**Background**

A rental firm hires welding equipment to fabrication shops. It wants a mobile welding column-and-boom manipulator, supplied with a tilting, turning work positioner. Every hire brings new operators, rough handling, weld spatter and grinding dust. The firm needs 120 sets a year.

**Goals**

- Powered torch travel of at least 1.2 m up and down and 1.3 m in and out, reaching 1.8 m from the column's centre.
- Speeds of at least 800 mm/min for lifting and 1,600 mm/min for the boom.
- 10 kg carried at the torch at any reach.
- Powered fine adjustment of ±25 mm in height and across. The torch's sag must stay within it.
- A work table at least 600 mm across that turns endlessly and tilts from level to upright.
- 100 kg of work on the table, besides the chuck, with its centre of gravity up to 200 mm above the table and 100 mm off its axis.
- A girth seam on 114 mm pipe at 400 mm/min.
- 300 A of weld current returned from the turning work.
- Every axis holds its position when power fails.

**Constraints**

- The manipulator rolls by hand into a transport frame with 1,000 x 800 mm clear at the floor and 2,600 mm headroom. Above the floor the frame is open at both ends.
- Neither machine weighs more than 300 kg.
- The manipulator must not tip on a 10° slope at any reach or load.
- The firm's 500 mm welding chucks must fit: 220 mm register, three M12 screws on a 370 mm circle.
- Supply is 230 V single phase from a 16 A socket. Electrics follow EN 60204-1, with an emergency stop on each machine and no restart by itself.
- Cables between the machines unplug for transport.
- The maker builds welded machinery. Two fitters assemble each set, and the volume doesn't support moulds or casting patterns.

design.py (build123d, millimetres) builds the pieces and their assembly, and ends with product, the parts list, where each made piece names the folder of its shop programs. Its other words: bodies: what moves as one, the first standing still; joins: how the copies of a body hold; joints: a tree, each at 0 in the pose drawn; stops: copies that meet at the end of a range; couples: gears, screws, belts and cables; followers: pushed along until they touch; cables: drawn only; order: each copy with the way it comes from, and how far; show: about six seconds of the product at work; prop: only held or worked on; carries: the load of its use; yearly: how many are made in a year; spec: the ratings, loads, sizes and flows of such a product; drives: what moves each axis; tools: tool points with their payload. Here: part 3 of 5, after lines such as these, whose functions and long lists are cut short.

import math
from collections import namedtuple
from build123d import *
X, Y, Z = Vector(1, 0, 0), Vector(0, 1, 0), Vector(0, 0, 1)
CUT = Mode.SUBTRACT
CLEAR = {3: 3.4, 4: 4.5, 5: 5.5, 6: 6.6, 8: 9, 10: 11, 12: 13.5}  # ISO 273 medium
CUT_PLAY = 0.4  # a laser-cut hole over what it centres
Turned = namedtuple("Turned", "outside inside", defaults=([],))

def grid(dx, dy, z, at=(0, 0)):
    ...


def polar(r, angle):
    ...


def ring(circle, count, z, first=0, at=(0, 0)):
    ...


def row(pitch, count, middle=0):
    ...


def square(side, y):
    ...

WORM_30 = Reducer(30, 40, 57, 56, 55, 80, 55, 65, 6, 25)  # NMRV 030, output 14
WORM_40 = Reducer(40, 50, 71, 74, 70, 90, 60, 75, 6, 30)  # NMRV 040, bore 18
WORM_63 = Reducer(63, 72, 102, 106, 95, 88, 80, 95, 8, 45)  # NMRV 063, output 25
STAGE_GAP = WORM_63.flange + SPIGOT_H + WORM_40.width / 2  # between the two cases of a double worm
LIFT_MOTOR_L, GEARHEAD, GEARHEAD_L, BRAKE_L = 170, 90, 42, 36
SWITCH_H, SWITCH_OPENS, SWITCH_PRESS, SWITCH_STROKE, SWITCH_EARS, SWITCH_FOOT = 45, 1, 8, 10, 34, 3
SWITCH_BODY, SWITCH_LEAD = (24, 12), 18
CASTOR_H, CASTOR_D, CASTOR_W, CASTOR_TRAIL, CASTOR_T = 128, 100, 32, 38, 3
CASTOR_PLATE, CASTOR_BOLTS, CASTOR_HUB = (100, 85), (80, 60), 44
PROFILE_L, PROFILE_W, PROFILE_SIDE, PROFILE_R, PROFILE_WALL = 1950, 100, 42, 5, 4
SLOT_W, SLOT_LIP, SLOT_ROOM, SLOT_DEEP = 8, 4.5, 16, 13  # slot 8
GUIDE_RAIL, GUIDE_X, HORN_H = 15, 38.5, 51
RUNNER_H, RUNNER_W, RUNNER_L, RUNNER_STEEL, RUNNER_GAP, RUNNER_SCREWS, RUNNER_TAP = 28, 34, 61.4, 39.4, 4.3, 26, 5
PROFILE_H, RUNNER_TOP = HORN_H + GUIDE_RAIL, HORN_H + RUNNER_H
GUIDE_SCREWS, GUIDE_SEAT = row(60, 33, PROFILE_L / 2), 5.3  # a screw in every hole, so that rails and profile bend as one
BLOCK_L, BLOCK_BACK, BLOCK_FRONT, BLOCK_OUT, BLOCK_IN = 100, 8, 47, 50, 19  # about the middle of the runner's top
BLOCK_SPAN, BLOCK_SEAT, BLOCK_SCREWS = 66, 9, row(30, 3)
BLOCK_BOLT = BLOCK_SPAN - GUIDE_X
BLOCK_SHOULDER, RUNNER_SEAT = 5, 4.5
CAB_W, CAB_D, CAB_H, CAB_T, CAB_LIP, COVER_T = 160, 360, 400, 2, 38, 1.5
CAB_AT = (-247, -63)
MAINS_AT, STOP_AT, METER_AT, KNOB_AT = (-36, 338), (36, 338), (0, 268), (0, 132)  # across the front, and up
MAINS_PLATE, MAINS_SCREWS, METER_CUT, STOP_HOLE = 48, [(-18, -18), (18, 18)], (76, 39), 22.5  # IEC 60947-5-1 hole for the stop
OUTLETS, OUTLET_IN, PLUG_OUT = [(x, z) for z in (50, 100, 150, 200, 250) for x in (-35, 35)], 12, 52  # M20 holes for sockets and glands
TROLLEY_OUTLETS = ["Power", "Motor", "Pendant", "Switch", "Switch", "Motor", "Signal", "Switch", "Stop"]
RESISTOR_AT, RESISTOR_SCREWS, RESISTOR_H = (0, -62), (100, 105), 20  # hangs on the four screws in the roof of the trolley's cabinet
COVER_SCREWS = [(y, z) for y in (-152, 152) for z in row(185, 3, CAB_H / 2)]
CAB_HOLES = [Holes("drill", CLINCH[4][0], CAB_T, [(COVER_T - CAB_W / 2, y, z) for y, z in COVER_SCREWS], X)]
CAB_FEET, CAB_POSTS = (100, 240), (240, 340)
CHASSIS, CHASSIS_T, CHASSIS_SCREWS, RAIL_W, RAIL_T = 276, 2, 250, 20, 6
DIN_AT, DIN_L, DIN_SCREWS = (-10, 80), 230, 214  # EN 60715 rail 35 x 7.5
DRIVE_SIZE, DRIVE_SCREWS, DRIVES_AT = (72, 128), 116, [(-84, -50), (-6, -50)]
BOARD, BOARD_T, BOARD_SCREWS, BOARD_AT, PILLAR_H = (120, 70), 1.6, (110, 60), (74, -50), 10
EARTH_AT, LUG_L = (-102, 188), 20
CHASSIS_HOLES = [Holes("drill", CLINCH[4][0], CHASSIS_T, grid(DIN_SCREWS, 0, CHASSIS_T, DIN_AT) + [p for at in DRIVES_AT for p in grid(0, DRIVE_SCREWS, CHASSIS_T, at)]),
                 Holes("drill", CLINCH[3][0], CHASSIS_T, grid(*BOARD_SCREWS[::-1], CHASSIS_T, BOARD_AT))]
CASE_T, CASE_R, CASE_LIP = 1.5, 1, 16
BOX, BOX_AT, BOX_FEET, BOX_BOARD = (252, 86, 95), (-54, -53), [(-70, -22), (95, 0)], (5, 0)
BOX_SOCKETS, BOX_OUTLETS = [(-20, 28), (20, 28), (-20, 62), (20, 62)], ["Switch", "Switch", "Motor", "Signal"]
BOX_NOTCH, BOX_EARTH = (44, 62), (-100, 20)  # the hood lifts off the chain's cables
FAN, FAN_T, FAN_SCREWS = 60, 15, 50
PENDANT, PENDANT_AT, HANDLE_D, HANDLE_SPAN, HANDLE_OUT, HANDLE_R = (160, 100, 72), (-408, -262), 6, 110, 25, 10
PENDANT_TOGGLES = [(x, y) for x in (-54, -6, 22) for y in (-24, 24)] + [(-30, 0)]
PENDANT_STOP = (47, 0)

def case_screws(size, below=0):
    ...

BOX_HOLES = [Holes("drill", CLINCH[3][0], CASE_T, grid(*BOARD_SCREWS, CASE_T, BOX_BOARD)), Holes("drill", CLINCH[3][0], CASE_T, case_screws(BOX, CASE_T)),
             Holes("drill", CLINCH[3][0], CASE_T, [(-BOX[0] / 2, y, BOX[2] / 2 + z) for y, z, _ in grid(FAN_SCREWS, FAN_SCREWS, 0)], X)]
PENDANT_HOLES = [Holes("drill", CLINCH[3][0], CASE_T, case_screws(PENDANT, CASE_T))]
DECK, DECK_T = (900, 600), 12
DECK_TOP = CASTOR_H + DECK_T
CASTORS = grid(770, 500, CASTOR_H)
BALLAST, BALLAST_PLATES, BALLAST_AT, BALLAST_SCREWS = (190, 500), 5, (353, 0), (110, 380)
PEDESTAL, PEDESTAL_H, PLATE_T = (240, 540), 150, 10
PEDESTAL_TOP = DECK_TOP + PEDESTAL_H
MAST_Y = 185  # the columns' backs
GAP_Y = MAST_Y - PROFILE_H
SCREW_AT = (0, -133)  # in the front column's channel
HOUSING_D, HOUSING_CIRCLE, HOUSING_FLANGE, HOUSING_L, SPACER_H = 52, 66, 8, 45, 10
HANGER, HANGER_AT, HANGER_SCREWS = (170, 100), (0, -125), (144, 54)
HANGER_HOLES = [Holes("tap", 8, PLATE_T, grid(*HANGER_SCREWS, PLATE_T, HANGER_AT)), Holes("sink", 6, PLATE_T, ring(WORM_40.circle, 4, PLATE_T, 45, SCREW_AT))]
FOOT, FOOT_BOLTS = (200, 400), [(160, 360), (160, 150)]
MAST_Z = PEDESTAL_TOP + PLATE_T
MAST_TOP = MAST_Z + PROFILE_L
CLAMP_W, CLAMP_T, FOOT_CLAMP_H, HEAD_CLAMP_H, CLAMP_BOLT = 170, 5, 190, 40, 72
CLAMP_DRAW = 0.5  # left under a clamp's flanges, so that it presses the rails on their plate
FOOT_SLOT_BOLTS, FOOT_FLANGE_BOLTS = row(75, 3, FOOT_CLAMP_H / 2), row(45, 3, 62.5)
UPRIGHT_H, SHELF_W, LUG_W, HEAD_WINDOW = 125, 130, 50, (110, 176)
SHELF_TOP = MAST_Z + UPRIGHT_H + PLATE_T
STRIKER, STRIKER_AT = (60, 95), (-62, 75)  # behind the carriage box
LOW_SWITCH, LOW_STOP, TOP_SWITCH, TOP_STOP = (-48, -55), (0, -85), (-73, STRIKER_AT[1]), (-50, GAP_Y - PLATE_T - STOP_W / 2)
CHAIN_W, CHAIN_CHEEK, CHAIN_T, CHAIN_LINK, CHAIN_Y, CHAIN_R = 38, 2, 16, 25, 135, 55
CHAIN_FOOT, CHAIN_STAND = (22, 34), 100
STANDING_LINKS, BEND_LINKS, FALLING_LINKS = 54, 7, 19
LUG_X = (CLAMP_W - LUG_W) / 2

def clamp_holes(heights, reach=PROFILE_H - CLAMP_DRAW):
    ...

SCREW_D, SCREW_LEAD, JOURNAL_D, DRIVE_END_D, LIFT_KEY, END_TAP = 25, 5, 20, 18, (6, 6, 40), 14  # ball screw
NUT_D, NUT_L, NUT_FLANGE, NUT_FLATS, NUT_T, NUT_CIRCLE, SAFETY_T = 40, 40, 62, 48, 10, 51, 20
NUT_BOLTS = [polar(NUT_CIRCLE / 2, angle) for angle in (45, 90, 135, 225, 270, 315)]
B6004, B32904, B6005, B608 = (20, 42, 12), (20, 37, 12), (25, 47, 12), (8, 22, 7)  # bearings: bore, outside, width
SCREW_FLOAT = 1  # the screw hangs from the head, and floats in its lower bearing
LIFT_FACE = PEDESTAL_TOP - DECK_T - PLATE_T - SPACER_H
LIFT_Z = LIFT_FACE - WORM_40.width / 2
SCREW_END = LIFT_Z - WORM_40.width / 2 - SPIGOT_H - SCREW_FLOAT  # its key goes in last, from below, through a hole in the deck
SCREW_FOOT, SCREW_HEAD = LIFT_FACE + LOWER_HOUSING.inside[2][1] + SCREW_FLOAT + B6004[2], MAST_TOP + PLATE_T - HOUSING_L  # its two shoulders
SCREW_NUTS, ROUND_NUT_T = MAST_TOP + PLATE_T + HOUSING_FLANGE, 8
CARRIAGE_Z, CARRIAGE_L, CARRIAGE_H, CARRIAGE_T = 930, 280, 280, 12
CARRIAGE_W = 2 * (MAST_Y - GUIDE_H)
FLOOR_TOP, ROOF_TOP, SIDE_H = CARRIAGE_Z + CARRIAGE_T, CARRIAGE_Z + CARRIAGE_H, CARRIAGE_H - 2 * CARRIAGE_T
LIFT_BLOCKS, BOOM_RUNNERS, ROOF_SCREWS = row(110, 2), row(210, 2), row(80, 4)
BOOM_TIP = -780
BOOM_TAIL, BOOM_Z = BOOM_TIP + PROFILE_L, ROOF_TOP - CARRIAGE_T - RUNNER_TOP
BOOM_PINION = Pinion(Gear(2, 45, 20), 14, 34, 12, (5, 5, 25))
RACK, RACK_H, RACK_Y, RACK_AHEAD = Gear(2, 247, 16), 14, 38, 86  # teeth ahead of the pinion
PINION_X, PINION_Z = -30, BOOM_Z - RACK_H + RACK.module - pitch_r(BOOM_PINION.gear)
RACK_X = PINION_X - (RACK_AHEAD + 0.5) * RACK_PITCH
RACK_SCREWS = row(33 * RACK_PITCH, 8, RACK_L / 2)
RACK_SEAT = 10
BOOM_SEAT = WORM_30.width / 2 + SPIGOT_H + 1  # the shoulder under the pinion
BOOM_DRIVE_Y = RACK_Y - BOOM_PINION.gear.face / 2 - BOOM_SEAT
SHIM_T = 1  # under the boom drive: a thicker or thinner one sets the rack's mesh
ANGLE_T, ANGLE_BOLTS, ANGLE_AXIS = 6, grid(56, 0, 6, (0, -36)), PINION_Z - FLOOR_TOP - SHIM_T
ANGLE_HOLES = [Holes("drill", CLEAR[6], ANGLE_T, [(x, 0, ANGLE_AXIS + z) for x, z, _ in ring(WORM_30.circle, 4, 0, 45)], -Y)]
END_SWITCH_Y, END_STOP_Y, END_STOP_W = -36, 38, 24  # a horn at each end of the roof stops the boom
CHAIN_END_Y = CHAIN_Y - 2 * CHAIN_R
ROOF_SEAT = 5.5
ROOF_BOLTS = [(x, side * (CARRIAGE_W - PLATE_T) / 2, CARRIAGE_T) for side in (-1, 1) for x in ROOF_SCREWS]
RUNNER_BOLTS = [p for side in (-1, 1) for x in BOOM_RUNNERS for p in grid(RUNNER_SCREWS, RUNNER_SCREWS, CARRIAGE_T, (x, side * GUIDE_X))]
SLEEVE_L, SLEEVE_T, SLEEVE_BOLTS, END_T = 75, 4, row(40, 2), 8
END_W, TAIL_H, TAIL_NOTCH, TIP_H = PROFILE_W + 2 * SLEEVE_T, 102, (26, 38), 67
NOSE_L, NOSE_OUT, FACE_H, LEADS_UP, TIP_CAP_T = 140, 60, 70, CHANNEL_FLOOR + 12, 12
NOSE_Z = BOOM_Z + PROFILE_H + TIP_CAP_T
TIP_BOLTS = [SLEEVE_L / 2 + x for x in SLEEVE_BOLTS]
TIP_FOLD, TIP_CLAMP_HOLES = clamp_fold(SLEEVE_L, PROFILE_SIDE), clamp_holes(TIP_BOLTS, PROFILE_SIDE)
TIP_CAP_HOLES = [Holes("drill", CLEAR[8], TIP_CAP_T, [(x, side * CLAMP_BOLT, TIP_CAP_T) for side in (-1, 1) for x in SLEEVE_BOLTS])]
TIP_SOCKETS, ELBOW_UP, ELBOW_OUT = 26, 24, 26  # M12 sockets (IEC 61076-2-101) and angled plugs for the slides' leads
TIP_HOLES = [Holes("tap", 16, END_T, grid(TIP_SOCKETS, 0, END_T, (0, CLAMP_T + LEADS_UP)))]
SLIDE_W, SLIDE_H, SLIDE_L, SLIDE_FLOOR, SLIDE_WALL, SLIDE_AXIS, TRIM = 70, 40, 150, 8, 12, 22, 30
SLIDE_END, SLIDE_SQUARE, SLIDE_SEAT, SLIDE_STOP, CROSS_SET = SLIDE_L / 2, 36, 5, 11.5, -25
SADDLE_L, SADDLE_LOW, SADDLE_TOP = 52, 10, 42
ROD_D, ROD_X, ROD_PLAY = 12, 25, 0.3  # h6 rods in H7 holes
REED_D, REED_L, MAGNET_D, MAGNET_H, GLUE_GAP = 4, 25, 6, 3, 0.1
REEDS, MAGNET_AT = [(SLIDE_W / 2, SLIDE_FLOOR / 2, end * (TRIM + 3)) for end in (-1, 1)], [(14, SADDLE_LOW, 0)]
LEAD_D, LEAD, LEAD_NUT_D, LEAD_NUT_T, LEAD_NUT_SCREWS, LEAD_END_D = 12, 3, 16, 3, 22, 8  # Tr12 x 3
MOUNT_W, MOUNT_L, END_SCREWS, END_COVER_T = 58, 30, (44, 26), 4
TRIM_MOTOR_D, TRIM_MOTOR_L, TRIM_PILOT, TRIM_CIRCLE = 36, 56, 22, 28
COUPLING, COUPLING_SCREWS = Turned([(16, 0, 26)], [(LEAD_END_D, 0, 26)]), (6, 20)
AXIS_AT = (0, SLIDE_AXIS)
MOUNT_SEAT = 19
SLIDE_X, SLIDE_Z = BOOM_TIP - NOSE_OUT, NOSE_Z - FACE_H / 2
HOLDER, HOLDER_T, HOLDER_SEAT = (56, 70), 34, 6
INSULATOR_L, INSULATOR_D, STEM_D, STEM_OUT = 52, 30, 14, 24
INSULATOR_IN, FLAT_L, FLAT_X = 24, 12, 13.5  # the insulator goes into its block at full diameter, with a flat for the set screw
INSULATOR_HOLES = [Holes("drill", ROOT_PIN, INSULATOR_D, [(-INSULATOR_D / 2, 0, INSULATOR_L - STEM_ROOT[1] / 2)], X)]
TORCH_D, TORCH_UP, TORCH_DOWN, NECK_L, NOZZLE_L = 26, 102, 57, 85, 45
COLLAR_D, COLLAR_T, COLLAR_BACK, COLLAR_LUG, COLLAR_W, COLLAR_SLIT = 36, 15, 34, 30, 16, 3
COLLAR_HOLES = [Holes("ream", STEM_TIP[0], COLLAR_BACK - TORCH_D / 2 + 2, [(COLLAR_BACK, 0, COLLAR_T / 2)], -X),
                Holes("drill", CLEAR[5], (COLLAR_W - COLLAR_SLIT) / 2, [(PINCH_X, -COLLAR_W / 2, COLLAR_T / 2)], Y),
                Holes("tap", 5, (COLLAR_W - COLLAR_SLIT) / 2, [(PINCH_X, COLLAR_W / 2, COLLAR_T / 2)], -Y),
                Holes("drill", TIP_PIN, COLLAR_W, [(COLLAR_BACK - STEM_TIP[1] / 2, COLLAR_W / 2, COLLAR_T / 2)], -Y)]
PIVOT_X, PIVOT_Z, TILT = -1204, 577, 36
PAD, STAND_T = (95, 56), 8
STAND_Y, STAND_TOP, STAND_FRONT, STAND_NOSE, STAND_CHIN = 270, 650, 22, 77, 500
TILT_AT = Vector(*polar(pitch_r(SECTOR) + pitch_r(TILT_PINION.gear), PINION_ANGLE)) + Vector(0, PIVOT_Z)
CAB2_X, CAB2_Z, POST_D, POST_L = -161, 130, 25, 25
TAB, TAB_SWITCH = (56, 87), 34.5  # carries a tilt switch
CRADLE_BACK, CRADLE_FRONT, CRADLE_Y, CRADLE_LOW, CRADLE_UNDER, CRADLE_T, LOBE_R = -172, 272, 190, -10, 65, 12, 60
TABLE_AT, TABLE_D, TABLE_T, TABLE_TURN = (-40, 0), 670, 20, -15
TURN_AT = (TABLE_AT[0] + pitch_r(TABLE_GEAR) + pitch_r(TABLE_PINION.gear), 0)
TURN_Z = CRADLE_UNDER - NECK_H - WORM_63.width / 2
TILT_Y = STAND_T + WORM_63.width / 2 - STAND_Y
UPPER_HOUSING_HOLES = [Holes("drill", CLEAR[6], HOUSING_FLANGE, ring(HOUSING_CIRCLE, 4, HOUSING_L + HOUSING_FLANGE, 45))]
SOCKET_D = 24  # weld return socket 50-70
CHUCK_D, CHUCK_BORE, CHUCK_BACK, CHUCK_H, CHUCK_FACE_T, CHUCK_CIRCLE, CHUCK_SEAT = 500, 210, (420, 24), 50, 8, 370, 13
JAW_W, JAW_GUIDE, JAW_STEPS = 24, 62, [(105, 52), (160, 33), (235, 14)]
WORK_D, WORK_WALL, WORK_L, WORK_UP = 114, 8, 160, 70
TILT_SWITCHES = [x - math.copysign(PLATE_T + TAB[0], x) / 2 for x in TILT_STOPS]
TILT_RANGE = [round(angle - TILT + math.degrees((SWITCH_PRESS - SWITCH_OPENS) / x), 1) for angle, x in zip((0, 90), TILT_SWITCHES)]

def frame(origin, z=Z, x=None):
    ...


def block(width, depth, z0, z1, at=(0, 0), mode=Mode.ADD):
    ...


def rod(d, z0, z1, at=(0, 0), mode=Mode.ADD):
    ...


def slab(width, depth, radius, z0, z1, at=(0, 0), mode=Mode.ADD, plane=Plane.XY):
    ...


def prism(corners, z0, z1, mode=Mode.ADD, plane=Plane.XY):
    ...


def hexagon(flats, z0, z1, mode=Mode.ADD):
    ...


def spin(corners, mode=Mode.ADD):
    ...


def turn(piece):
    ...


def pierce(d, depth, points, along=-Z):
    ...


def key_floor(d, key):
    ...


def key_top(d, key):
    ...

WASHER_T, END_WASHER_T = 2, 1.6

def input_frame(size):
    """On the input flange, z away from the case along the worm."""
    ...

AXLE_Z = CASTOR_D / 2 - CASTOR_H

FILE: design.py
def make_jaw_guide():
    with BuildPart() as guide:
        spin([(CHUCK_BORE / 2, -4), (CHUCK_D / 2 - 3, -4), (CHUCK_D / 2 - 3, 1), (CHUCK_BORE / 2, 1)])
        block(CHUCK_D / 2, JAW_GUIDE, -4, 1, (CHUCK_D / 4, 0), Mode.INTERSECT)
        block(CHUCK_D, JAW_W, -2, 1, mode=CUT)
    return guide.part


def make_chuck_jaw():
    starts = [WORK_D / 2] + [r for r, _ in JAW_STEPS]
    stairs = [p for start, (r, height) in zip(starts, JAW_STEPS) for p in ((start, height), (r, height))]
    with BuildPart() as jaw:
        prism([(starts[0], -2), *stairs, (starts[-1], -2)], -JAW_W / 2, JAW_W / 2, plane=Plane.XZ)
        chamfer(jaw.edges().filter_by(Axis.Z).group_by(Axis.X)[0], 7)
    return jaw.part


def make_torch_body():
    with BuildPart() as torch:
        turn(Turned([(13, -TORCH_DOWN - NECK_L, -TORCH_DOWN), (TORCH_D, -TORCH_DOWN, TORCH_UP)]))
    return torch.part


def make_torch_nozzle():
    with BuildPart() as nozzle:
        spin([(0, 0), (8, 0), (8, 15 - NOZZLE_L), (6, -NOZZLE_L), (5, -NOZZLE_L), (6.5, -10), (3, -10), (2.5, 1 - NOZZLE_L), (0, 1 - NOZZLE_L)])
    return nozzle.part


def make_torch_plug():
    with BuildPart() as plug:
        turn(Turned([(16, 0, 35), (20, 35, 85), (12, 85, 115), (22, 115, 140), (10, 140, 160)]))
    return plug.part


def make_trigger_plug():
    with BuildPart() as plug:
        turn(Turned([(9, 0, 14), (14, 14, 40)]))
    return plug.part


# ================================================================ bought: electrics
def make_limit_switch():
    with BuildPart() as switch:
        slab(SWITCH_EARS + 10, SWITCH_BODY[1], 3, 0, SWITCH_FOOT)
        slab(*SWITCH_BODY, 2, 0, SWITCH_H - 10)
        rod(6.1, SWITCH_H - 20, SWITCH_H, mode=CUT)
        rod(8.1, SWITCH_H - 23 - SWITCH_STROKE, SWITCH_H - 20, mode=CUT)
        pierce(CLEAR[4], SWITCH_FOOT, grid(SWITCH_EARS, 0, SWITCH_FOOT))
    return switch.part


def make_switch_plunger():
    with BuildPart() as plunger:
        rod(8, SWITCH_H - 23, SWITCH_H - 20)
        rod(6, SWITCH_H - 20, SWITCH_H + SWITCH_PRESS)
    return plunger.part


def chain_run(width, links, stand):
    """A straight run of links on its end bracket."""
    top, inside = stand + links * CHAIN_LINK, width - 2 * CHAIN_CHEEK + CUT_PLAY
    block(width, CHAIN_T, 0, top)
    block(width, CHAIN_FOOT[1] + 8, 0, SWITCH_FOOT, (0, -CHAIN_FOOT[1] / 2 - 4))
    block(inside, CHAIN_T - 2 * CHAIN_CHEEK, 0, top, mode=CUT)
    with Locations(*[(0, 0, stand + k * CHAIN_LINK) for k in range(links)]):  # openings between the cross bars
        block(inside, CHAIN_T, 8, CHAIN_LINK - 8, mode=CUT)
    if stand:
        block(inside, CHAIN_T, 0, stand, (0, 4), CUT)
    pierce(CLEAR[4], SWITCH_FOOT, grid(CHAIN_FOOT[0], 0, SWITCH_FOOT, (0, -CHAIN_FOOT[1])))


def make_standing_chain():
    with BuildPart() as chain:
        chain_run(CHAIN_W, STANDING_LINKS, 0)
    return chain.part


def make_moving_chain():
    """The falling run and the bend of the same chain."""
    width, inside, link = CHAIN_W + 2 * CHAIN_CHEEK, CHAIN_W + CUT_PLAY, 180 / BEND_LINKS
    centre = (0, -CHAIN_R, CHAIN_STAND + FALLING_LINKS * CHAIN_LINK)
    with BuildPart() as chain:
        chain_run(width, FALLING_LINKS, CHAIN_STAND)
        with BuildSketch(Plane.XY.offset(centre[2])) as section:
            Rectangle(width, CHAIN_T)
            Rectangle(inside, CHAIN_T - 2 * CHAIN_CHEEK, mode=CUT)
        revolve(section.sketch, Axis(centre, X), 180)
        for start, end in [(k + 0.3, k + 0.7) for k in range(BEND_LINKS - 2)] + [(BEND_LINKS - 1.7, BEND_LINKS)]:
            prism([(0, 0), polar(2 * CHAIN_R, start * link), polar(2 * CHAIN_R, end * link)], -inside / 2, inside / 2, CUT, Plane(centre, Y, X))
    return chain.part


def make_panel_socket():
    with BuildPart() as socket:
        spin([(0, -OUTLET_IN), (8, -OUTLET_IN), (8, -9), (10, -9), (10, 0), (13, 0), (13, 3), (9, 3), (9, 14), (7.5, 14), (7, 13.5), (7, 4), (0, 4)])
        block(2, 3, 4, 13, (0, 7))  # key
    return socket.part


def make_cable_plug():
    with BuildPart() as plug:
        spin([(0, 5), (6.4, 5), (6.9, 5.5), (6.9, 14), (9, 14), (9, 5), (12, 5), (12, 20), (9.5, 21), (9.5, 40), (8, 42), (7, PLUG_OUT), (0, PLUG_OUT)])
        block(2.4, 3.4, 5, 14, (0, 7), CUT)  # keyway
    return plug.part


def make_tip_socket():
    with BuildPart() as socket:
        spin([(0, -END_T - 4), (5, -END_T - 4), (5, -END_T), (8, -END_T), (8, 0), (7.5, 0), (7.5, 10), (0, 10)])
        hexagon(19, 0, 4)
        rod(12, 4, 10, mode=CUT)
    return socket.part


def make_elbow_plug():
    with BuildPart() as plug:
        spin([(0, 4), (6, 4), (6, 10), (7.5, 10), (7.5, 17), (6.5, 17), (6.5, ELBOW_UP + 6), (0, ELBOW_UP + 6)])
        with Locations(frame((0, 0, ELBOW_UP), X)):
            rod(10, 0, ELBOW_OUT)
    return plug.part


def make_brake_resistor():
    with BuildPart() as resistor:
        slab(RESISTOR_SCREWS[0] + 12, RESISTOR_SCREWS[1] + 12, 4, -6, 0)
        block(RESISTOR_SCREWS[0] - 14, RESISTOR_SCREWS[1] + 12, -RESISTOR_H, 0)
        pierce(4, 6, grid(*RESISTOR_SCREWS, 0))
    return resistor.part


def make_gland():
    with BuildPart() as gland:
        spin([(0, -9), (10, -9), (10, 8), (12, 8), (12, 18), (9, 24), (0, 24)])
        hexagon(24, 0, 5)
        rod(11.5, -9, 24, mode=CUT)
    return gland.part


def make_slide_in_grommet(notch, wall, cables):
    """y runs into the notch from its mouth, z through the wall."""
    width, depth = notch
    with BuildPart() as grommet:
        block(width, depth, 0, wall, (0, depth / 2))
        for z in (-2, wall):  # lips
            slab(width + 6, depth + 1, 3, z, z + 2, (0, depth / 2 + 2.5))
        for x, y, d in cables:
            rod(d, -2, wall + 2, (x, y), CUT)
    return grommet.part


def make_mains_plate():
    with BuildPart() as plate:
        slab(MAINS_PLATE, MAINS_PLATE, 3, 0, 5)
        pierce(CLEAR[4], 5, [(*at, 5) for at in MAINS_SCREWS])
        rod(8, 0, 5, mode=CUT)
    return plate.part


def make_mains_knob():
    with BuildPart() as knob:
        rod(36, 5, 12)
        slab(10, 40, 4, 12, 28)
        rod(6, -14, 5)
    return knob.part


def make_mains_switch():
    with BuildPart() as switch:
        slab(44, 44, 2, -42, -CAB_T)
        pierce(4, 10, [(*at, -CAB_T) for at in MAINS_SCREWS])
        rod(6, -15, 0, mode=CUT)
    return switch.part


def make_stop_button():
    with BuildPart() as button:
        rod(30, 10, 21)
        fillet(button.edges().group_by(Axis.Z)[-1], 5)
        rod(28, 0, 6)
        rod(22, -16, 10)
    return button.part


def make_stop_contacts():
    with BuildPart() as contacts:
        slab(30, 38, 3, -48, -CAB_T)
        rod(22, -17, 0, mode=CUT)
    return contacts.part


def make_meter():
    with BuildPart() as meter:
        slab(79, 43, 2, 0, 3)
        slab(METER_CUT[0] - 0.2, METER_CUT[1] - 0.2, 1, -24, 0)
        for end in (-1, 1):  # catches
            prism([(end * 37, -CAB_T), (end * (METER_CUT[0] / 2 + 0.5), -CAB_T), (end * 37, -10)], -5, 5, plane=Plane.XZ)
        block(68, 32, 2, 3, mode=CUT)
        block(METER_CUT[0] - 3, METER_CUT[1] - 3, -24, -1, mode=CUT)
        block(56, 26, -20, -1)
    return meter.part


def make_meter_window():
    with BuildPart() as window:
        block(68, 32, 2, 3)
    return window.part


def make_potentiometer():
    with BuildPart() as pot:
        rod(24, -16, -CAB_T)
        rod(9, -CAB_T, 5)
        rod(6, 5, 17)
    return pot.part


def make_speed_knob():
    with BuildPart() as knob:
        spin([(3, 6), (14, 6), (14, 8), (10, 9), (9, 22), (0, 22), (0, 17), (3, 17)])
    return knob.part


def make_toggle():
    with BuildPart() as toggle:
        block(13, 12, -16, 0)
        rod(6, 0, 8)
        spin([(0, 8), (1.3, 8), (1.9, 20), (0, 21)])
    return toggle.part


def make_din_rail():
    half = [(12.5, 1), (12.5, 7.5), (17.5, 7.5), (17.5, 6.5), (13.5, 6.5), (13.5, 0)]
    with BuildPart() as rail:
        prism(half + [(-y, z) for y, z in half[::-1]], -DIN_L / 2, DIN_L / 2, plane=Plane.YZ)
        pierce(CLEAR[4], 1, grid(DIN_SCREWS, 0, 1))
    return rail.part


def make_rail_unit(width, height, depth, poles):
    """A breaker, contactor, supply or terminal row, hooked on the rail, with its terminal screws."""
    with BuildPart() as unit:
        block(width, height, 4, depth - 16)
        block(width, 0.55 * height, 4, depth)
        block(width, 35, 6.5, 7.5, mode=CUT)
        block(width, 33.8, 4, 6.5, mode=CUT)
        pierce(5, 4, [(x, side * 0.39 * height, depth - 16) for x in row(width / poles, poles) for side in (-1, 1)])
    return unit.part


def make_motor_drive(depth):
    width, height = DRIVE_SIZE
    with BuildPart() as drive:
        block(width, height, 0, 4)
        block(width, height - 24, 4, depth)
        with GridLocations(9, 0, 7, 1):  # heat sink
            block(5, height - 24, 6, 22, mode=CUT)
        with GridLocations(0, height - 24, 1, 2):  # terminal bays
            block(width - 8, 12, 30, 44, mode=CUT)
        pierce(CLEAR[4], 4, grid(0, DRIVE_SCREWS, 4))
    return drive.part


def make_earth_stud():
    with BuildPart() as stud:
        rod(11, 0, 1)
        rod(5, 0, 12)
    return stud.part


def make_earth_lug():
    with BuildPart() as lug:
        rod(10, 0, 1)
        block(LUG_L / 2, 4, 0, 1, (LUG_L / 4, 0))
        with Locations(frame((0, 0, 2), X)):
            rod(5, LUG_L / 2 - 1, LUG_L)
        rod(5.3, 0, 1, mode=CUT)
    return lug.part


def make_return_socket():
    with BuildPart() as socket:
        turn(Turned([(10, -34, -22), (SOCKET_D, -22, 0), (36, 0, 14)]))
        rod(13, -14, 14, mode=CUT)
    return socket.part


def make_mains_plug():
    with BuildPart() as plug:
        spin([(0, 0), (8, 0), (10, 22), (18, 34), (18, 55), (0, 55)])
        with GridLocations(19, 0, 2, 1):
            rod(4.8, 55, 74)
    return plug.part


def make_fan():
    with BuildPart() as fan:
        slab(FAN, FAN, 4, 0, FAN_T)
        rod(FAN - 6, 0, FAN_T - 2, mode=CUT)
        for r in (14, 19, 24):  # guard
            spin([(r, 0), (r + 3, 0), (r + 3, FAN_T), (r, FAN_T)], CUT)
        with PolarLocations(0, 2, 0, 180):
            block(FAN, 3, FAN_T - 2, FAN_T)
        rod(26, 2, FAN_T)
        pierce(CLEAR[3], FAN_T, grid(FAN_SCREWS, FAN_SCREWS, FAN_T))
    return fan.part


# ================================================================ where each copy goes, in the order of assembly
PLACES, BODIES, JOINS, SWITCH_BODIES = {}, {"frame": []}, [], []


def copy_of(piece, body, place):
    PLACES.setdefault(piece, []).append(place)
    name = f"{piece}-{len(PLACES[piece])}"
    BODIES.setdefault(body, []).append(name)
    return name


def last(piece):
    return f"{piece}-{len(PLACES[piece])}"


def point(place, at=(0, 0, 0)):
    return [round(v, 3) for v in (place * Pos(*at)).position]


def heading(place, way=Z):
    return [round(v, 5) for v in (place * Pos(*way)).position - place.position]


def step(copies, way, travel):
    return {"put": copies, "from": list(way), "travel": travel}


def fit(piece, body, place, way=Z, travel=80):
    """One copy, which comes in along one of its own axes."""
    return step([copy_of(piece, body, place)], heading(place, way), travel)


def screws(piece, body, place, points, out=Z, travel=80):
    return step([copy_of(piece, body, place * frame(p, out)) for p in points], heading(place, out), travel)


def fit_all(piece, body, place, points, way, travel):
    return step([copy_of(piece, body, place * Pos(*at)) for at in points], heading(place, way), travel)


def unit(parts, way=Z, travel=80):
    """The (piece, body, place) of one bought unit."""
    return step([copy_of(*part) for part in parts], way, travel)


def by_way(first, place, *moves):
    """The same step by several straight moves, from its place outward."""
    return {"put": first["put"], "path": [heading(place, move) for move in moves]}


def group(name, steps, way, travel):
    return [{"group": name, "steps": steps}, step(["@" + name], way, travel)]


def join(kind, copy, *others):
    JOINS.extend([copy, other, kind] for other in others)


def joined(kind, first, *others):
    for copy in first["put"]:
        join(kind, copy, *others)
    return first


def standing(origin, normal):
    """A plate on edge: its y is up."""
    return frame(origin, normal, Z.cross(normal))


def level(points, z):
    return [(p[0], p[1], z) for p in points]


def bearing(name, fixed, moving, place, way=Z):
    return unit([(name + " outer ring", fixed, place), (name + " inner ring", moving, place)], heading(place, way), 100)


def keyed(piece, body, shaft, d, key, middle, host):
    return joined("press", fit(piece, body, shaft * frame((key_floor(d, key), 0, middle), X, Z), Z, 10), host)


def pinion_on(piece, key_piece, pinion, body, shaft, end, host, hub_first=False):
    length = pinion.gear.face + pinion.hub
    place = shaft * (frame((0, 0, end), -Z, X) if hub_first else Pos(0, 0, end - length))
    return [keyed(key_piece, body, shaft, pinion.bore, pinion.key, end - length / 2, host), fit(piece, body, place, -Z if hub_first else Z, 50),
            screws("Set screw M5x8", body, place, [(key_top(pinion.bore, pinion.key) + 8, 0, length - pinion.hub / 2)], X, 20)]


def with_rails(piece, body, place):
    steps = [fit(piece, body, place)]
    for side in (1, -1):
        rail = place * Pos(side * GUIDE_X, HORN_H)
        steps += [fit("Guide rail", body, rail, Y), screws("Cap screw M4x16", body, rail, [(0, GUIDE_RAIL - GUIDE_SEAT, z) for z in GUIDE_SCREWS], Y)]
    return steps


def guide_blocks(column):
    """Each block with its runner, slid on from the top of the rail; and the screws that later hold the carriage to it."""
    blocks, bolts = [], []
    for z in LIFT_BLOCKS:
        for side in (1, -1):
            seat = column * Pos(side * GUIDE_X, HORN_H, FLOOR_TOP + SIDE_H / 2 - MAST_Z + z) * Rot(0, 90 - side * 90, 0)
            place = seat * Pos(0, RUNNER_H)
            parts = [fit("Guide block", "carriage", place), fit("Runner", "carriage", seat, -Y), screws("Cap screw M4x8", "carriage", place, square(RUNNER_SCREWS, BLOCK_BACK - RUNNER_SEAT), Y)]
            blocks += group(last("Guide block") + " with runner", parts, Z, 1400)
            bolts.append(screws("Cap screw M6x55", "carriage", place, [(BLOCK_BOLT, BLOCK_SEAT - BLOCK_FRONT, at) for at in BLOCK_SCREWS], -Y))
    return blocks, bolts


def limit_switch(body, place):
    SWITCH_BODIES.append(body)
    return [unit([("Limit switch", body, place), ("Switch plunger", f"plunger {len(SWITCH_BODIES)}", place)], heading(place)),
            screws("Cap screw M4x10", body, place, grid(SWITCH_EARS, 0, SWITCH_FOOT), Z, 50)]


def slot_nuts(body, profile, stations, way):
    return step([copy_of("Slot nut", body, profile * frame((0, SLOT_LIP, z), -Y, Z)) for z in stations], heading(profile, way), 220)


def outlets(body, place, points, kinds, out, wall, opening):
    """Keyed sockets with their plugs, and glands, in the wall of a case."""
    steps = [screws("Cable gland" if kind == "gland" else kind + " socket", body, place, [p], out) for p, kind in zip(points, kinds)]
    steps.append(by_way(screws("Gland nut", body, place, [Vector(p) - out * wall for p in points[:len(kinds)]], -out), place, out * -45, opening * 180))
    return steps + [screws(kind + " plug", body, place, [p], out) for p, kind in zip(points, kinds) if kind != "gland"]


def clinch_nuts(piece, body, place, holes, host, *away):
    """Pressed into the far side of the sheet."""
    nuts = screws(piece, body, place, [Vector(p) + holes.along * holes.depth for p in holes.points], holes.along)
    return joined("press", by_way(nuts, place, holes.along * 10, *away), host)


def earth_terminal(body, stud):
    return [fit(name, body, stud * Pos(0, 0, z), Z, 180) for z, name in enumerate(("Earth lug", "Earth lock washer", "Earth nut"), 1)]


def relay_board(body, place, host):
    """place lies on the back of the sheet that carries it."""
    return [joined("press", fit_all("Board pillar", body, place, grid(*BOARD_SCREWS, 0), -Z, 20), host), fit("Relay board", body, place * Pos(0, 0, PILLAR_H), Z, 120),
            screws("Button screw M3x6", body, place, grid(*BOARD_SCREWS, PILLAR_H + BOARD_T))]


def toggles(place, points, wall, opening, arcs=0):
    """The pendant's first starts the arc. The others spring back to off but the last, which stays on through a weld: the boom's travel, or the table's."""
    kinds = (("Weld switch", points[:arcs]), ("Jog switch", points[arcs:-1]), ("Toggle switch", points[-1:]))
    steps = [by_way(screws(piece, "frame", place, level(some, -wall)), place, Z * -60, opening * 180) for piece, some in kinds if some]
    return steps + [screws("Toggle nut", "frame", place, level(points, 0))]


COLUMNS = [Rot(0, 0, angle) * Pos(0, -MAST_Y, MAST_Z) for angle in (0, 180)]
BOOM = frame((BOOM_TIP, 0, BOOM_Z), X, Y)
SCREW = frame((*SCREW_AT, 0), Z, Y)
LIFT_DRIVE = frame((*SCREW_AT, LIFT_Z), -Z, Y)
LIFT_MOTOR = LIFT_DRIVE * input_frame(WORM_40)
BOOM_DRIVE, BOOM_SHAFT = (frame((PINION_X, BOOM_DRIVE_Y, PINION_Z), z, x) for z, x in ((-Y, X), (Y, Z)))
BOOM_MOTOR = BOOM_DRIVE * input_frame(WORM_30)
CARRIAGE_BOX = Pos(*BOX_AT, ROOF_TOP)
BOX_STUD = CARRIAGE_BOX * Pos(*BOX_EARTH, CASE_T)
TAIL_GROMMET = frame((BOOM_TAIL, 0, BOOM_Z - SLEEVE_T + TAIL_H), X, -Y)
CROSS_SLIDE, HEIGHT_SLIDE = frame((SLIDE_X, 0, SLIDE_Z), Y, -Z), frame((SLIDE_X - SADDLE_TOP, CROSS_SET, SLIDE_Z), Z, Y)
TORCH_BLOCK = frame((SLIDE_X - 2 * SADDLE_TOP, CROSS_SET, SLIDE_Z), -X, -Z)
TORCH = Pos(SLIDE_X - 2 * SADDLE_TOP - HOLDER_T - INSULATOR_L - STEM_OUT - COLLAR_BACK, CROSS_SET, SLIDE_Z)
TORCH_PLUG, TRIGGER_PLUG, MAINS_PLUG = frame((1250, -20, 965), -Z), frame((1120, -50, 695), (-1, 0, -2)), frame((-1900, 20, 18), -X)
POSITIONER = Pos(PIVOT_X, 0, 0)
CABINETS = [Pos(*CAB_AT, DECK_TOP), POSITIONER * Pos(CAB2_X, -STAND_Y - POST_L - CAB_W / 2, CAB2_Z) * Rot(0, 0, 90)]
CHASSIS_FACE = standing((CAB_W / 2 - CAB_T - RAIL_T - CHASSIS_T, 0, CAB_H / 2), -X)
CAB_EARTH = CHASSIS_FACE * Pos(*EARTH_AT, -CHASSIS_T - RAIL_T) * Rot(0, 0, -90)
CAB_FRONT = standing((0, -CAB_D / 2, 0), -Y)
RAIL_UNITS = {"Terminal row": (-82, (52, 46, 44, 8)), "Power supply": (-27, (55, 90, 100, 4)), "Contactor": (25, (45, 76, 84, 4)), "Breaker": (68, (36, 82, 72, 2))}
TROLLEY_UNITS = {**RAIL_UNITS, "Weld relay": (95, (16, 78, 68, 2))}
PENDANT_PLACE = Pos(*PENDANT_AT, DECK_TOP) * Rot(0, 0, 90)
CRADLE = Pos(PIVOT_X, 0, PIVOT_Z) * Rot(0, TILT, 0)
TABLE_AXIS = CRADLE * Pos(*TABLE_AT)
TURN_DRIVE = CRADLE * frame((*TURN_AT, TURN_Z), Z, Y)
TILT_DRIVE = POSITIONER * frame((TILT_AT.X, TILT_Y, TILT_AT.Y), Y, -Z)
TURN_STAGE = TURN_DRIVE * frame((STAGE_GAP, -WORM_63.centres, 0), -X, -Z)
TILT_STAGE = TILT_DRIVE * frame((STAGE_GAP, -WORM_63.centres, 0), X, Z)
TAB_Y = STAND_T - STAND_Y + TAB[1] / 2
TILT_ENDS = [CRADLE * Rot(0, angle, 0) * Pos(0, TAB_Y, CRADLE_LOW) for angle in TILT_RANGE]  # under the cheek's edge at each end of its travel
TABS = [end * frame((x, 0, -SWITCH_H - STAND_T), Z, -X) for end, x in zip(TILT_ENDS, TILT_SWITCHES)]


def trolley():
    steel = [fit("Deck", "frame", Pos(0, 0, CASTOR_H))]
    steel += [joined("weld", fit("Pedestal wall", "frame", standing((side * PEDESTAL[0] / 2, 0, (DECK_TOP + PEDESTAL_TOP - DECK_T) / 2), X * -side), Y), "Deck-1") for side in (-1, 1)]
    steel.append(joined("weld", fit("Pedestal top", "frame", Pos(0, 0, PEDESTAL_TOP - DECK_T)), "Pedestal wall-1", "Pedestal wall-2"))
    steps = steel
    for k, at in enumerate(CASTORS, 1):
        swivels = at[0] < 0
        fork = Pos(*at) * Rot(0, 0, 90 * swivels)
        axle = fork * frame((-CASTOR_TRAIL * swivels, 0, AXLE_Z), Y)
        kind = "Swivel" if swivels else "Fixed"
        parts = [("Swivel plate", "frame", Pos(*at)), ("Swivel fork", f"fork {k}", fork), ("Brake pedal", f"fork {k}", fork)] if swivels else [("Fixed fork", "frame", fork)]
        steps += [unit(parts + [(kind + " wheel", f"wheel {k}", axle), (kind + " tyre", f"wheel {k}", axle)], -Z),
                  screws("Hex bolt M8x14", "frame", Pos(*at), grid(*CASTOR_BOLTS, -CASTOR_T), -Z, 18)]
    steps += [*[fit("Ballast plate", "frame", Pos(*BALLAST_AT, DECK_TOP + k * DECK_T), Z, 100) for k in range(BALLAST_PLATES)],
              screws("Cap screw M8x70", "frame", Pos(*BALLAST_AT, DECK_TOP), grid(*BALLAST_SCREWS, BALLAST_PLATES * DECK_T))]
    housing, hanger = Pos(*SCREW_AT, LIFT_FACE), Pos(0, 0, LIFT_FACE + SPACER_H)
    drive = [unit([("Lift reducer", "frame", LIFT_DRIVE), ("Lift wheel", "lift screw", LIFT_DRIVE), ("Lift motor", "frame", LIFT_MOTOR), ("Lift rotor", "lift rotor", LIFT_MOTOR),
                   ("Lift brake", "frame", LIFT_MOTOR * Pos(0, 0, LIFT_MOTOR_L)), ("Oil cap", "frame", LIFT_MOTOR * Pos(0, 0, -WORM_40.flange - WORM_40.half - 3))]),
             fit("Lower housing", "frame", housing), bearing("Bearing 6004", "frame", "lift screw", Pos(*SCREW_AT, SCREW_FOOT - SCREW_FLOAT - B6004[2])),
             fit("Drive hanger", "frame", hanger), screws("Sunk screw M6x30", "frame", hanger, HANGER_HOLES[1].points)]
    join("press", "Lower housing-1", "Bearing 6004 outer ring-1")
    return steps + [{"group": "lift drive", "steps": drive}, {"put": ["@lift drive"], "path": [[0, 0, -15], [0, 500, 0]]},
                    screws("Sunk screw M8x20", "frame", Pos(), grid(*HANGER_SCREWS, PEDESTAL_TOP, HANGER_AT))]


def column_clamp(piece, column, z, slot_bolts, flange_bolts):
    place, holes = column * Pos(0, 0, z), [Vector(p) for p in clamp_holes(flange_bolts)[0].points]
    bolts = [by_way(screws("Hex bolt M8x25", "frame", place, [p + Y * (CLAMP_DRAW + PLATE_T) for p in holes if p.X * side > 0], Y), place, Y * 30, X * side * 80) for side in (-1, 1)]
    return [by_way(fit(piece, "frame", place), place, Z * (-10 if z else 10), Y * -100), *bolts, screws("Nut M8", "frame", place, [p - Y * CLAMP_T for p in holes], -Y),
            screws("Large washer M8", "frame", place, [(0, -CLAMP_T, at) for at in slot_bolts], -Y),
            screws("Hex bolt M8x18", "frame", place, [(0, -CLAMP_T - WASHER_T, at) for at in slot_bolts], -Y)]


def column_up(k, blocks=()):
    column = COLUMNS[k]
    parts = [*with_rails("Column", "frame", column), slot_nuts("frame", column, FOOT_SLOT_BOLTS, -Z), slot_nuts("frame", column, [PROFILE_L - HEAD_CLAMP_H / 2], Z), *blocks]
    return group(f"column {k + 1}", parts, heading(column, -Y), 150) + column_clamp("Foot clamp", column, 0, FOOT_SLOT_BOLTS, FOOT_FLANGE_BOLTS)


def mast():
    foot = [fit("Foot plate", "frame", Pos(0, 0, PEDESTAL_TOP))]
    foot += [joined("weld", fit("Foot upright", "frame", standing((0, side * GAP_Y, MAST_Z + UPRIGHT_H / 2), Y * -side), Y), "Foot plate-1") for side in (-1, 1)]
    foot.append(joined("weld", fit("Foot shelf", "frame", Pos(0, 0, SHELF_TOP - PLATE_T)), "Foot upright-1", "Foot upright-2"))
    foot.append(joined("weld", fit("Stop block", "frame", standing((*LOW_STOP, SHELF_TOP + SWITCH_H / 2), -Y), Y), "Foot shelf-1"))
    steps = group("foot", foot, Z, 50) + [screws("Hex bolt M10x20", "frame", Pos(), [p for size in FOOT_BOLTS for p in grid(*size, MAST_Z)], Z, 160)]
    steps += limit_switch("frame", frame((*LOW_SWITCH, SHELF_TOP), Z, Y))
    (front_blocks, front_bolts), (back_blocks, back_bolts) = (guide_blocks(column) for column in COLUMNS)
    return steps + column_up(0) + carriage() + front_blocks + front_bolts + lift_key() + boom() + drag_chain() + column_up(1, back_blocks) + back_bolts


def lift_key():
    key = fit("Key 6x6x40", "lift screw", SCREW * frame((key_floor(DRIVE_END_D, LIFT_KEY), 0, SCREW_END + LIFT_KEY[2] / 2), X, Z), -X, 110)
    return [key, screws("Large washer M6", "lift screw", SCREW, [(0, 0, SCREW_END)], -Z), screws("Cap screw M6x12", "lift screw", SCREW, [(0, 0, SCREW_END - END_WASHER_T)], -Z)]


def drag_chain():
    runs = [("Standing chain", "frame", Pos(0, CHAIN_Y, SHELF_TOP)), ("Moving chain", "carriage", Pos(0, CHAIN_END_Y, ROOF_TOP) * Rot(0, 0, 180))]
    return [unit(runs, Y, 200), *[screws("Cap screw M4x10", body, place, grid(CHAIN_FOOT[0], 0, SWITCH_FOOT, (0, -CHAIN_FOOT[1]))) for _, body, place in runs]]


def carriage():
    parts = [fit("Carriage floor", "carriage", Pos(0, 0, CARRIAGE_Z))]
    middle = FLOOR_TOP + SIDE_H / 2
    parts += [joined("weld", fit("Carriage side", "carriage", standing((0, side * CARRIAGE_W / 2, middle), Y * -side), Y), "Carriage floor-1") for side in (-1, 1)]
    angle = Pos(PINION_X, BOOM_DRIVE_Y - WORM_30.width / 2, FLOOR_TOP + SHIM_T)
    drive = [unit([("Boom reducer", "carriage", BOOM_DRIVE), ("Boom wheel shaft", "boom pinion", BOOM_SHAFT), ("Boom gearhead", "carriage", BOOM_MOTOR),
                   ("Boom motor", "carriage", BOOM_MOTOR), ("Boom rotor", "boom rotor", BOOM_MOTOR)]),
             *pinion_on("Boom pinion", "Key 5x5x25", BOOM_PINION, "boom pinion", BOOM_SHAFT, BOOM_SEAT + BOOM_PINION.gear.face + BOOM_PINION.hub, "Boom wheel shaft-1"),
             fit("Drive angle", "carriage", angle, -Y), screws("Cap screw M6x16", "carriage", angle * Pos(0, -ANGLE_T), ANGLE_HOLES[0].points, -Y)]
    parts += [fit("Drive shim", "carriage", angle * Pos(0, 0, -SHIM_T), Z, 300), *group("boom drive", drive, Z, 300), screws("Hex bolt M8x16", "carriage", angle, ANGLE_BOLTS, Z, 30)]
    nut = Pos(*SCREW_AT, CARRIAGE_Z)
    parts += [unit([("Ball screw", "lift screw", SCREW), ("Ball nut", "carriage", nut), ("Safety nut", "carriage", nut * Pos(0, 0, -NUT_T))], -Z, 1400),
              screws("Cap screw M5x40", "carriage", nut, level(NUT_BOLTS, -NUT_T - SAFETY_T), -Z)]
    return group("carriage", parts, Z, 2100)


def tail_bracket():
    sleeve = Pos(BOOM_TAIL - SLEEVE_L / 2, 0, BOOM_Z)
    bracket = [fit("Boom sleeve", "boom", sleeve), joined("weld", fit("Tail plate", "boom", standing((BOOM_TAIL, 0, BOOM_Z - SLEEVE_T), X)), "Boom sleeve-1"),
               joined("glue", fit("Tail grommet", "boom", TAIL_GROMMET, -Y), "Tail plate-1")]
    return [slot_nuts("boom", BOOM, [PROFILE_L - z for z in TIP_BOLTS], Z), *group("tail bracket", bracket, X, 120),
            screws("Hex bolt M8x16", "boom", sleeve, [(x, 0, -SLEEVE_T) for x in SLEEVE_BOLTS], -Z)]


def tip_bracket():
    plate, cap = standing((BOOM_TIP, 0, BOOM_Z - CLAMP_T), -X), Pos(BOOM_TIP + SLEEVE_L / 2, 0, BOOM_Z + PROFILE_H)
    clamp = [fit("Tip clamp", "boom", BOOM), joined("weld", fit("Tip plate", "boom", plate), "Tip clamp-1")]
    for at, angle in zip(TIP_HOLES[0].points, (180, 0)):
        clamp += [fit(piece, "boom", plate * Pos(*at) * Rot(0, 0, angle)) for piece in ("Slide socket", "Slide plug")]
    nose = [fit("Tip cap", "boom", cap), joined("weld", fit("Nose plate", "boom", Pos(SLIDE_X + NOSE_L / 2, 0, NOSE_Z)), "Tip cap-1"),
            joined("weld", fit("Face plate", "boom", standing((SLIDE_X, 0, SLIDE_Z), X), -Y), "Nose plate-1")]
    flanges = [Vector(p) for p in TIP_CLAMP_HOLES[0].points]
    return [slot_nuts("boom", BOOM, TIP_BOLTS, -Z), *group("tip clamp", clamp, -X, 120), screws("Hex bolt M8x16", "boom", BOOM, [(0, -CLAMP_T, z) for z in TIP_BOLTS], -Y),
            screws("Tip spacer", "boom", BOOM, flanges, Y), *group("nose", nose, Z, 100),
            screws("Hex bolt M8x50", "boom", cap, TIP_CAP_HOLES[0].points), screws("Nut M8", "boom", BOOM, [p - Y * CLAMP_T for p in flanges], -Y)]

def boom():
    rack = frame((RACK_X, RACK_Y, BOOM_Z), -Z, X)
    beam = with_rails("Boom", "boom", BOOM) + [fit("Rack", "boom", rack), screws("Cap screw M5x12", "boom", rack, [(x, 0, RACK_H - RACK_SEAT) for x in RACK_SCREWS])]
    roof = Pos(0, 0, ROOF_TOP - CARRIAGE_T)
    striker = standing((STRIKER_AT[0], STRIKER_AT[1] - PLATE_T / 2, ROOF_TOP + STRIKER[1] / 2), Y)
    parts = [fit("Carriage roof", "carriage", roof), joined("weld", fit("Striker", "carriage", striker, Y), "Carriage roof-1")]
    for end, x in zip((-1, 1), BOOM_RUNNERS):
        beam.append(fit_all("Runner", "carriage", BOOM, grid(2 * GUIDE_X, 0, x - BOOM_TIP, (0, HORN_H)), Z * end, 1200))
        parts += limit_switch("carriage", roof * frame((end * CARRIAGE_L / 2, END_SWITCH_Y, CARRIAGE_T / 2), X * end, Y))
    beam += group("roof", parts, Z, 60) + [screws("Cap screw M4x12", "carriage", roof, level(RUNNER_BOLTS, CARRIAGE_T - RUNNER_SEAT))]
    steps = group("boom under its roof", beam, Z, 1200) + [screws("Cap screw M5x16", "carriage", roof, level(ROOF_BOLTS, CARRIAGE_T - ROOF_SEAT)), *tail_bracket(), *tip_bracket()]
    box = CARRIAGE_BOX
    fan = box * standing((-BOX[0] / 2, 0, BOX[2] / 2), -X)
    grommet = box * standing((-BOX_AT[0], BOX[1] / 2 - CASE_T, 0), Y)
    inside = [fit("Box base", "carriage", box), *[clinch_nuts("Clinch nut M3", "carriage", box, holes, "Box base-1", Y * 100) for holes in BOX_HOLES[1:]],
              joined("weld", fit("Earth stud", "carriage", BOX_STUD, Z, 120), "Box base-1"), *earth_terminal("carriage", BOX_STUD),
              *outlets("carriage", box, [(BOX[0] / 2, y, z) for y, z in BOX_SOCKETS], BOX_OUTLETS, X, CASE_T, Z), *relay_board("carriage", box * Pos(*BOX_BOARD), "Box base-1"),
              fit("Fan", "carriage", fan), screws("Cap screw M3x20", "carriage", fan, grid(FAN_SCREWS, FAN_SCREWS, FAN_T))]
    steps += group("carriage box", inside, Z, 60) + [screws("Cap screw M4x10", "carriage", box, level(BOX_FEET, CASE_T), Z, 120)]
    return steps + [fit("Box grommet", "carriage", grommet, Y, 120), fit("Box hood", "carriage", box, Z, 120), screws("Button screw M3x6", "carriage", box, case_screws(BOX))]


def head():
    parts = [fit("Head plate", "frame", Pos(0, 0, MAST_TOP))]
    parts += [joined("weld", fit("Head lug", "frame", frame((i * LUG_X, j * GAP_Y, MAST_TOP - HEAD_CLAMP_H / 2), Y * -j, X * i), X), "Head plate-1") for i in (-1, 1) for j in (-1, 1)]
    stop = standing((TOP_STOP[0] - PLATE_T / 2, TOP_STOP[1], MAST_TOP - SWITCH_H / 2), X)
    steps = group("head", parts + [joined("weld", fit("Stop block", "frame", stop, -Y), "Head plate-1", "Head lug-2")], Z, 120)
    for column in COLUMNS:
        steps += column_clamp("Head clamp", column, PROFILE_L - HEAD_CLAMP_H, [HEAD_CLAMP_H / 2], [HEAD_CLAMP_H / 2])
    steps += limit_switch("frame", frame((*TOP_SWITCH, MAST_TOP), -Z, Y))
    place = Pos(*SCREW_AT, SCREW_HEAD)
    housing = [fit("Upper housing", "frame", place), bearing("Bearing 6004", "frame", "lift screw", place, -Z),
               bearing("Bearing 32904", "frame", "lift screw", Pos(*SCREW_AT, SCREW_NUTS - B32904[2]))]
    join("press", "Upper housing-1", last("Bearing 6004 outer ring"), last("Bearing 32904 outer ring"))
    return steps + group("upper bearings", housing, Z, 100) + [screws("Cap screw M6x16", "frame", place, UPPER_HOUSING_HOLES[0].points),
                                                               *[fit("Round nut", "lift screw", Pos(*SCREW_AT, SCREW_NUTS + k * ROUND_NUT_T)) for k in range(2)]]


def slide(name, fixed, place, setting=0):
    moving, spindle = name + " saddle", name + " screw"
    axis, middle = place * Pos(*AXIS_AT), place * Pos(0, 0, setting)
    nut = middle * Pos(*AXIS_AT, SADDLE_L / 2)
    saddle = [fit("Slide saddle", moving, middle)]
    saddle += [joined("press", screws("Slide bush", moving, middle, grid(2 * ROD_X, 0, end * SADDLE_L / 2, AXIS_AT), Z * end), last("Slide saddle")) for end in (-1, 1)]
    saddle += [joined("glue", screws("Magnet", moving, middle, [Vector(p) + Y * MAGNET_H for p in MAGNET_AT], -Y), last("Slide saddle")),
               fit("Lead nut", moving, nut), screws("Cap screw M3x10", moving, nut, grid(LEAD_NUT_SCREWS, 0, LEAD_NUT_T))]
    motor, coupling = axis * Pos(0, 0, SLIDE_END + MOUNT_L), axis * Pos(0, 0, SLIDE_END + 1)
    drive = [unit([("Trim motor", fixed, motor), ("Trim rotor", spindle, motor)]), fit("Coupling", spindle, coupling, -Z), fit("Lead screw", spindle, axis, -Z),
             screws("Set screw M4x4", spindle, coupling, [(0, LEAD_END_D / 2 + 3.5, z) for z in COUPLING_SCREWS], Y),
             fit("Motor mount", fixed, place * Pos(0, 0, SLIDE_END), -Z, 200), screws("Cap screw M3x16", fixed, axis, ring(TRIM_CIRCLE, 4, SLIDE_END + MOUNT_SEAT, 45), -Z, 190)]
    return [fit("Slide body", fixed, place, Y), joined("glue", by_way(screws("Reed switch", fixed, place, REEDS, -X), place, X * 60), last("Slide body")),
            screws("Cap screw M5x10", fixed, place, square(SLIDE_SQUARE, SLIDE_FLOOR - SLIDE_SEAT), Y), *group(moving, saddle, heading(place, Y), 60),
            fit_all("Slide rod", fixed, place, grid(2 * ROD_X, 0, 0, AXIS_AT), Z, 170),
            bearing("Bearing 608", fixed, spindle, axis * Pos(0, 0, -SLIDE_END), -Z), *group(name + " drive", drive, heading(place), 180),
            screws("Cap screw M4x40", fixed, axis, grid(*END_SCREWS, SLIDE_END + MOUNT_L)), screws("Lock nut M8", spindle, axis, [(0, 0, -SLIDE_END)], -Z),
            fit("Slide cover", fixed, place * Pos(0, 0, -SLIDE_END - END_COVER_T), -Z), screws("Cap screw M4x12", fixed, axis, grid(*END_SCREWS, -SLIDE_END - END_COVER_T), -Z)]


def torch():
    insulator = TORCH_BLOCK * Pos(0, 0, HOLDER_T)
    clamp = TORCH * Pos(0, 0, -COLLAR_T / 2)
    arm = [fit("Torch insulator", "height saddle", insulator), fit("Torch stem", "height saddle", insulator * Pos(0, 0, INSULATOR_L)),
           joined("press", screws("Spring pin 4x30", "height saddle", insulator, INSULATOR_HOLES[0].points, -X), "Torch stem-1"), fit("Torch clamp", "height saddle", clamp, -X),
           joined("press", screws("Spring pin 3x16", "height saddle", clamp, COLLAR_HOLES[-1].points, Y), "Torch stem-1")]
    join("clamp", "Torch clamp-1", "Torch body-1")
    return [fit("Torch block", "height saddle", TORCH_BLOCK), screws("Cap screw M5x35", "height saddle", TORCH_BLOCK, grid(SLIDE_SQUARE, SLIDE_SQUARE, HOLDER_T - HOLDER_SEAT)),
            *group("torch arm", arm, -X, 60), screws("Set screw M6x12", "height saddle", insulator, [(-FLAT_X - 12, 0, -INSULATOR_IN / 2)], -X),
            unit([("Torch body", "height saddle", TORCH), ("Torch nozzle", "height saddle", TORCH * Pos(0, 0, -TORCH_DOWN - NECK_L))], Z, 220),
            screws("Cap screw M5x16", "height saddle", clamp, COLLAR_HOLES[1].points, -Y), fit("Torch plug", "boom", TORCH_PLUG), fit("Trigger plug", "boom", TRIGGER_PLUG)]


def cabinet_box(piece, roof, place):
    parts = [fit(piece, "frame", place)]
    parts += [clinch_nuts("Clinch nut M4", "frame", place, CAB_HOLES[0], last(piece), Z * 450), joined("weld", fit("Earth stud", "frame", place * CAB_EARTH, Z, 180), last(piece))]
    parts += [joined("weld", fit("Cabinet rail", "frame", place * CHASSIS_FACE * Pos(0, y, -CHASSIS_T - RAIL_T), Z, 180), last(piece)) for y in row(CHASSIS_SCREWS, 2)]
    return parts + [joined("weld", fit("Cabinet floor", "frame", place, -Z), last(piece)), joined("weld", fit(roof, "frame", place * Pos(0, 0, CAB_H - CAB_T)), last(piece))]


def cabinet_gear(piece, place, drive, kinds, units):
    front, face = place * CAB_FRONT, place * CHASSIS_FACE
    mains, stop, meter, knob = (front * Pos(*at) for at in (MAINS_AT, STOP_AT, METER_AT, KNOB_AT))
    steps = outlets("frame", place, [(x, CAB_D / 2, z) for x, z in OUTLETS], kinds, Y, CAB_T, -X)
    steps += earth_terminal("frame", place * CAB_EARTH)
    plate, rail = face * Pos(0, 0, -CHASSIS_T), face * Pos(*DIN_AT)
    chassis = [fit("Chassis plate", "frame", plate)]
    chassis += [clinch_nuts("Clinch nut M4", "frame", plate, CHASSIS_HOLES[0], last("Chassis plate")), *relay_board("frame", plate * Pos(*BOARD_AT) * Rot(0, 0, 90), last("Chassis plate")),
                fit("DIN rail", "frame", rail), screws("Button screw M4x6", "frame", rail, grid(DIN_SCREWS, 0, 1))]
    chassis += [joined("snap", fit(name, "frame", face * Pos(x, DIN_AT[1]), Z, 120), last("DIN rail")) for name, (x, _) in units.items()]
    for at in DRIVES_AT:
        chassis += [fit(drive, "frame", face * Pos(*at), Z, 130), screws("Button screw M4x10", "frame", face, grid(0, DRIVE_SCREWS, 4, at), Z, 130)]
    steps += group(piece + " chassis", chassis, heading(face), 180)
    steps += [fit("Stop button", "frame", stop)]
    steps += [by_way(fit(name, "frame", at), at, Z * -back, X * -180) for name, at, back in (("Stop contacts", stop, 40), ("Mains switch", mains, 40), ("Potentiometer", knob, 58))]
    steps += [fit("Mains plate", "frame", mains), screws("Button screw M4x12", "frame", mains, level(MAINS_SCREWS, 5)), fit("Mains knob", "frame", mains),
              unit([("Speed meter", "frame", meter), ("Meter window", "frame", meter)], heading(meter)), fit("Potentiometer nut", "frame", knob),
              joined("press", fit("Speed knob", "frame", knob), last("Potentiometer"))]
    join("snap", last("Speed meter"), last(piece))
    cover = place * standing((COVER_T - CAB_W / 2, 0, CAB_H / 2), -X)
    return steps + [screws("Button screw M4x6", "frame", face, grid(CHASSIS_SCREWS, CHASSIS_SCREWS, 0), Z, 180), fit("Cabinet cover", "frame", cover),
                    screws("Button screw M4x8", "frame", cover, [(y, z - CAB_H / 2, COVER_T) for y, z in COVER_SCREWS], Z, 20)]


def trolley_controls():
    place = CABINETS[0]
    steps = group("trolley cabinet", cabinet_box("Trolley cabinet", "Trolley cabinet roof", place), Z, 60) + [screws("Cap screw M6x12", "frame", place, grid(*CAB_FEET, CAB_T), Z, 30)]
    steps += [fit("Brake resistor", "frame", place * Pos(*RESISTOR_AT, CAB_H - CAB_T), -X, 180), screws("Button screw M4x8", "frame", place, grid(*RESISTOR_SCREWS, CAB_H, RESISTOR_AT))]
    steps += cabinet_gear("Trolley cabinet", place, "DC drive", TROLLEY_OUTLETS, TROLLEY_UNITS)
    place = PENDANT_PLACE
    hood = [fit("Pendant hood", "frame", place), joined("weld", fit("Pendant handle", "frame", place * frame((0, PENDANT[1] / 2, PENDANT[2] - 12), Y, X)), "Pendant hood-1"),
            *toggles(place * Pos(0, 0, PENDANT[2]), PENDANT_TOGGLES, CASE_T, -Z, arcs=1), fit("Stop button", "frame", place * Pos(*PENDANT_STOP, PENDANT[2])),
            fit("Stop contacts", "frame", place * Pos(*PENDANT_STOP, PENDANT[2] + CAB_T - CASE_T), -Z)]
    pendant = [fit("Pendant base", "frame", place), clinch_nuts("Clinch nut M3", "frame", place, PENDANT_HOLES[0], "Pendant base-1", Y * 120),
               *outlets("frame", place, [(-PENDANT[0] / 2, 0, PENDANT[2] / 2)], ["gland"], -X, CASE_T, Z), *group("pendant hood", hood, Z, 100),
               screws("Button screw M3x6", "frame", place, case_screws(PENDANT))]
    join("rests", "Pendant base-1", "Deck-1")
    return steps + group("pendant", pendant, Z, 60)


def double_worm(name, place, stage, shaft):
    title, motor = name.capitalize(), stage * input_frame(WORM_40)
    return unit([(title + " reducer", "cradle" if name == "table" else "frame", place), (title + " wheel shaft", name + " pinion", shaft),
                 (title + " middle shaft", name + " middle shaft", place * frame((STAGE_GAP, -WORM_63.centres, 0), X)),
                 (title + " first stage", "cradle" if name == "table" else "frame", stage), (title + " motor", "cradle" if name == "table" else "frame", motor),
                 (title + " rotor", name + " rotor", motor)])
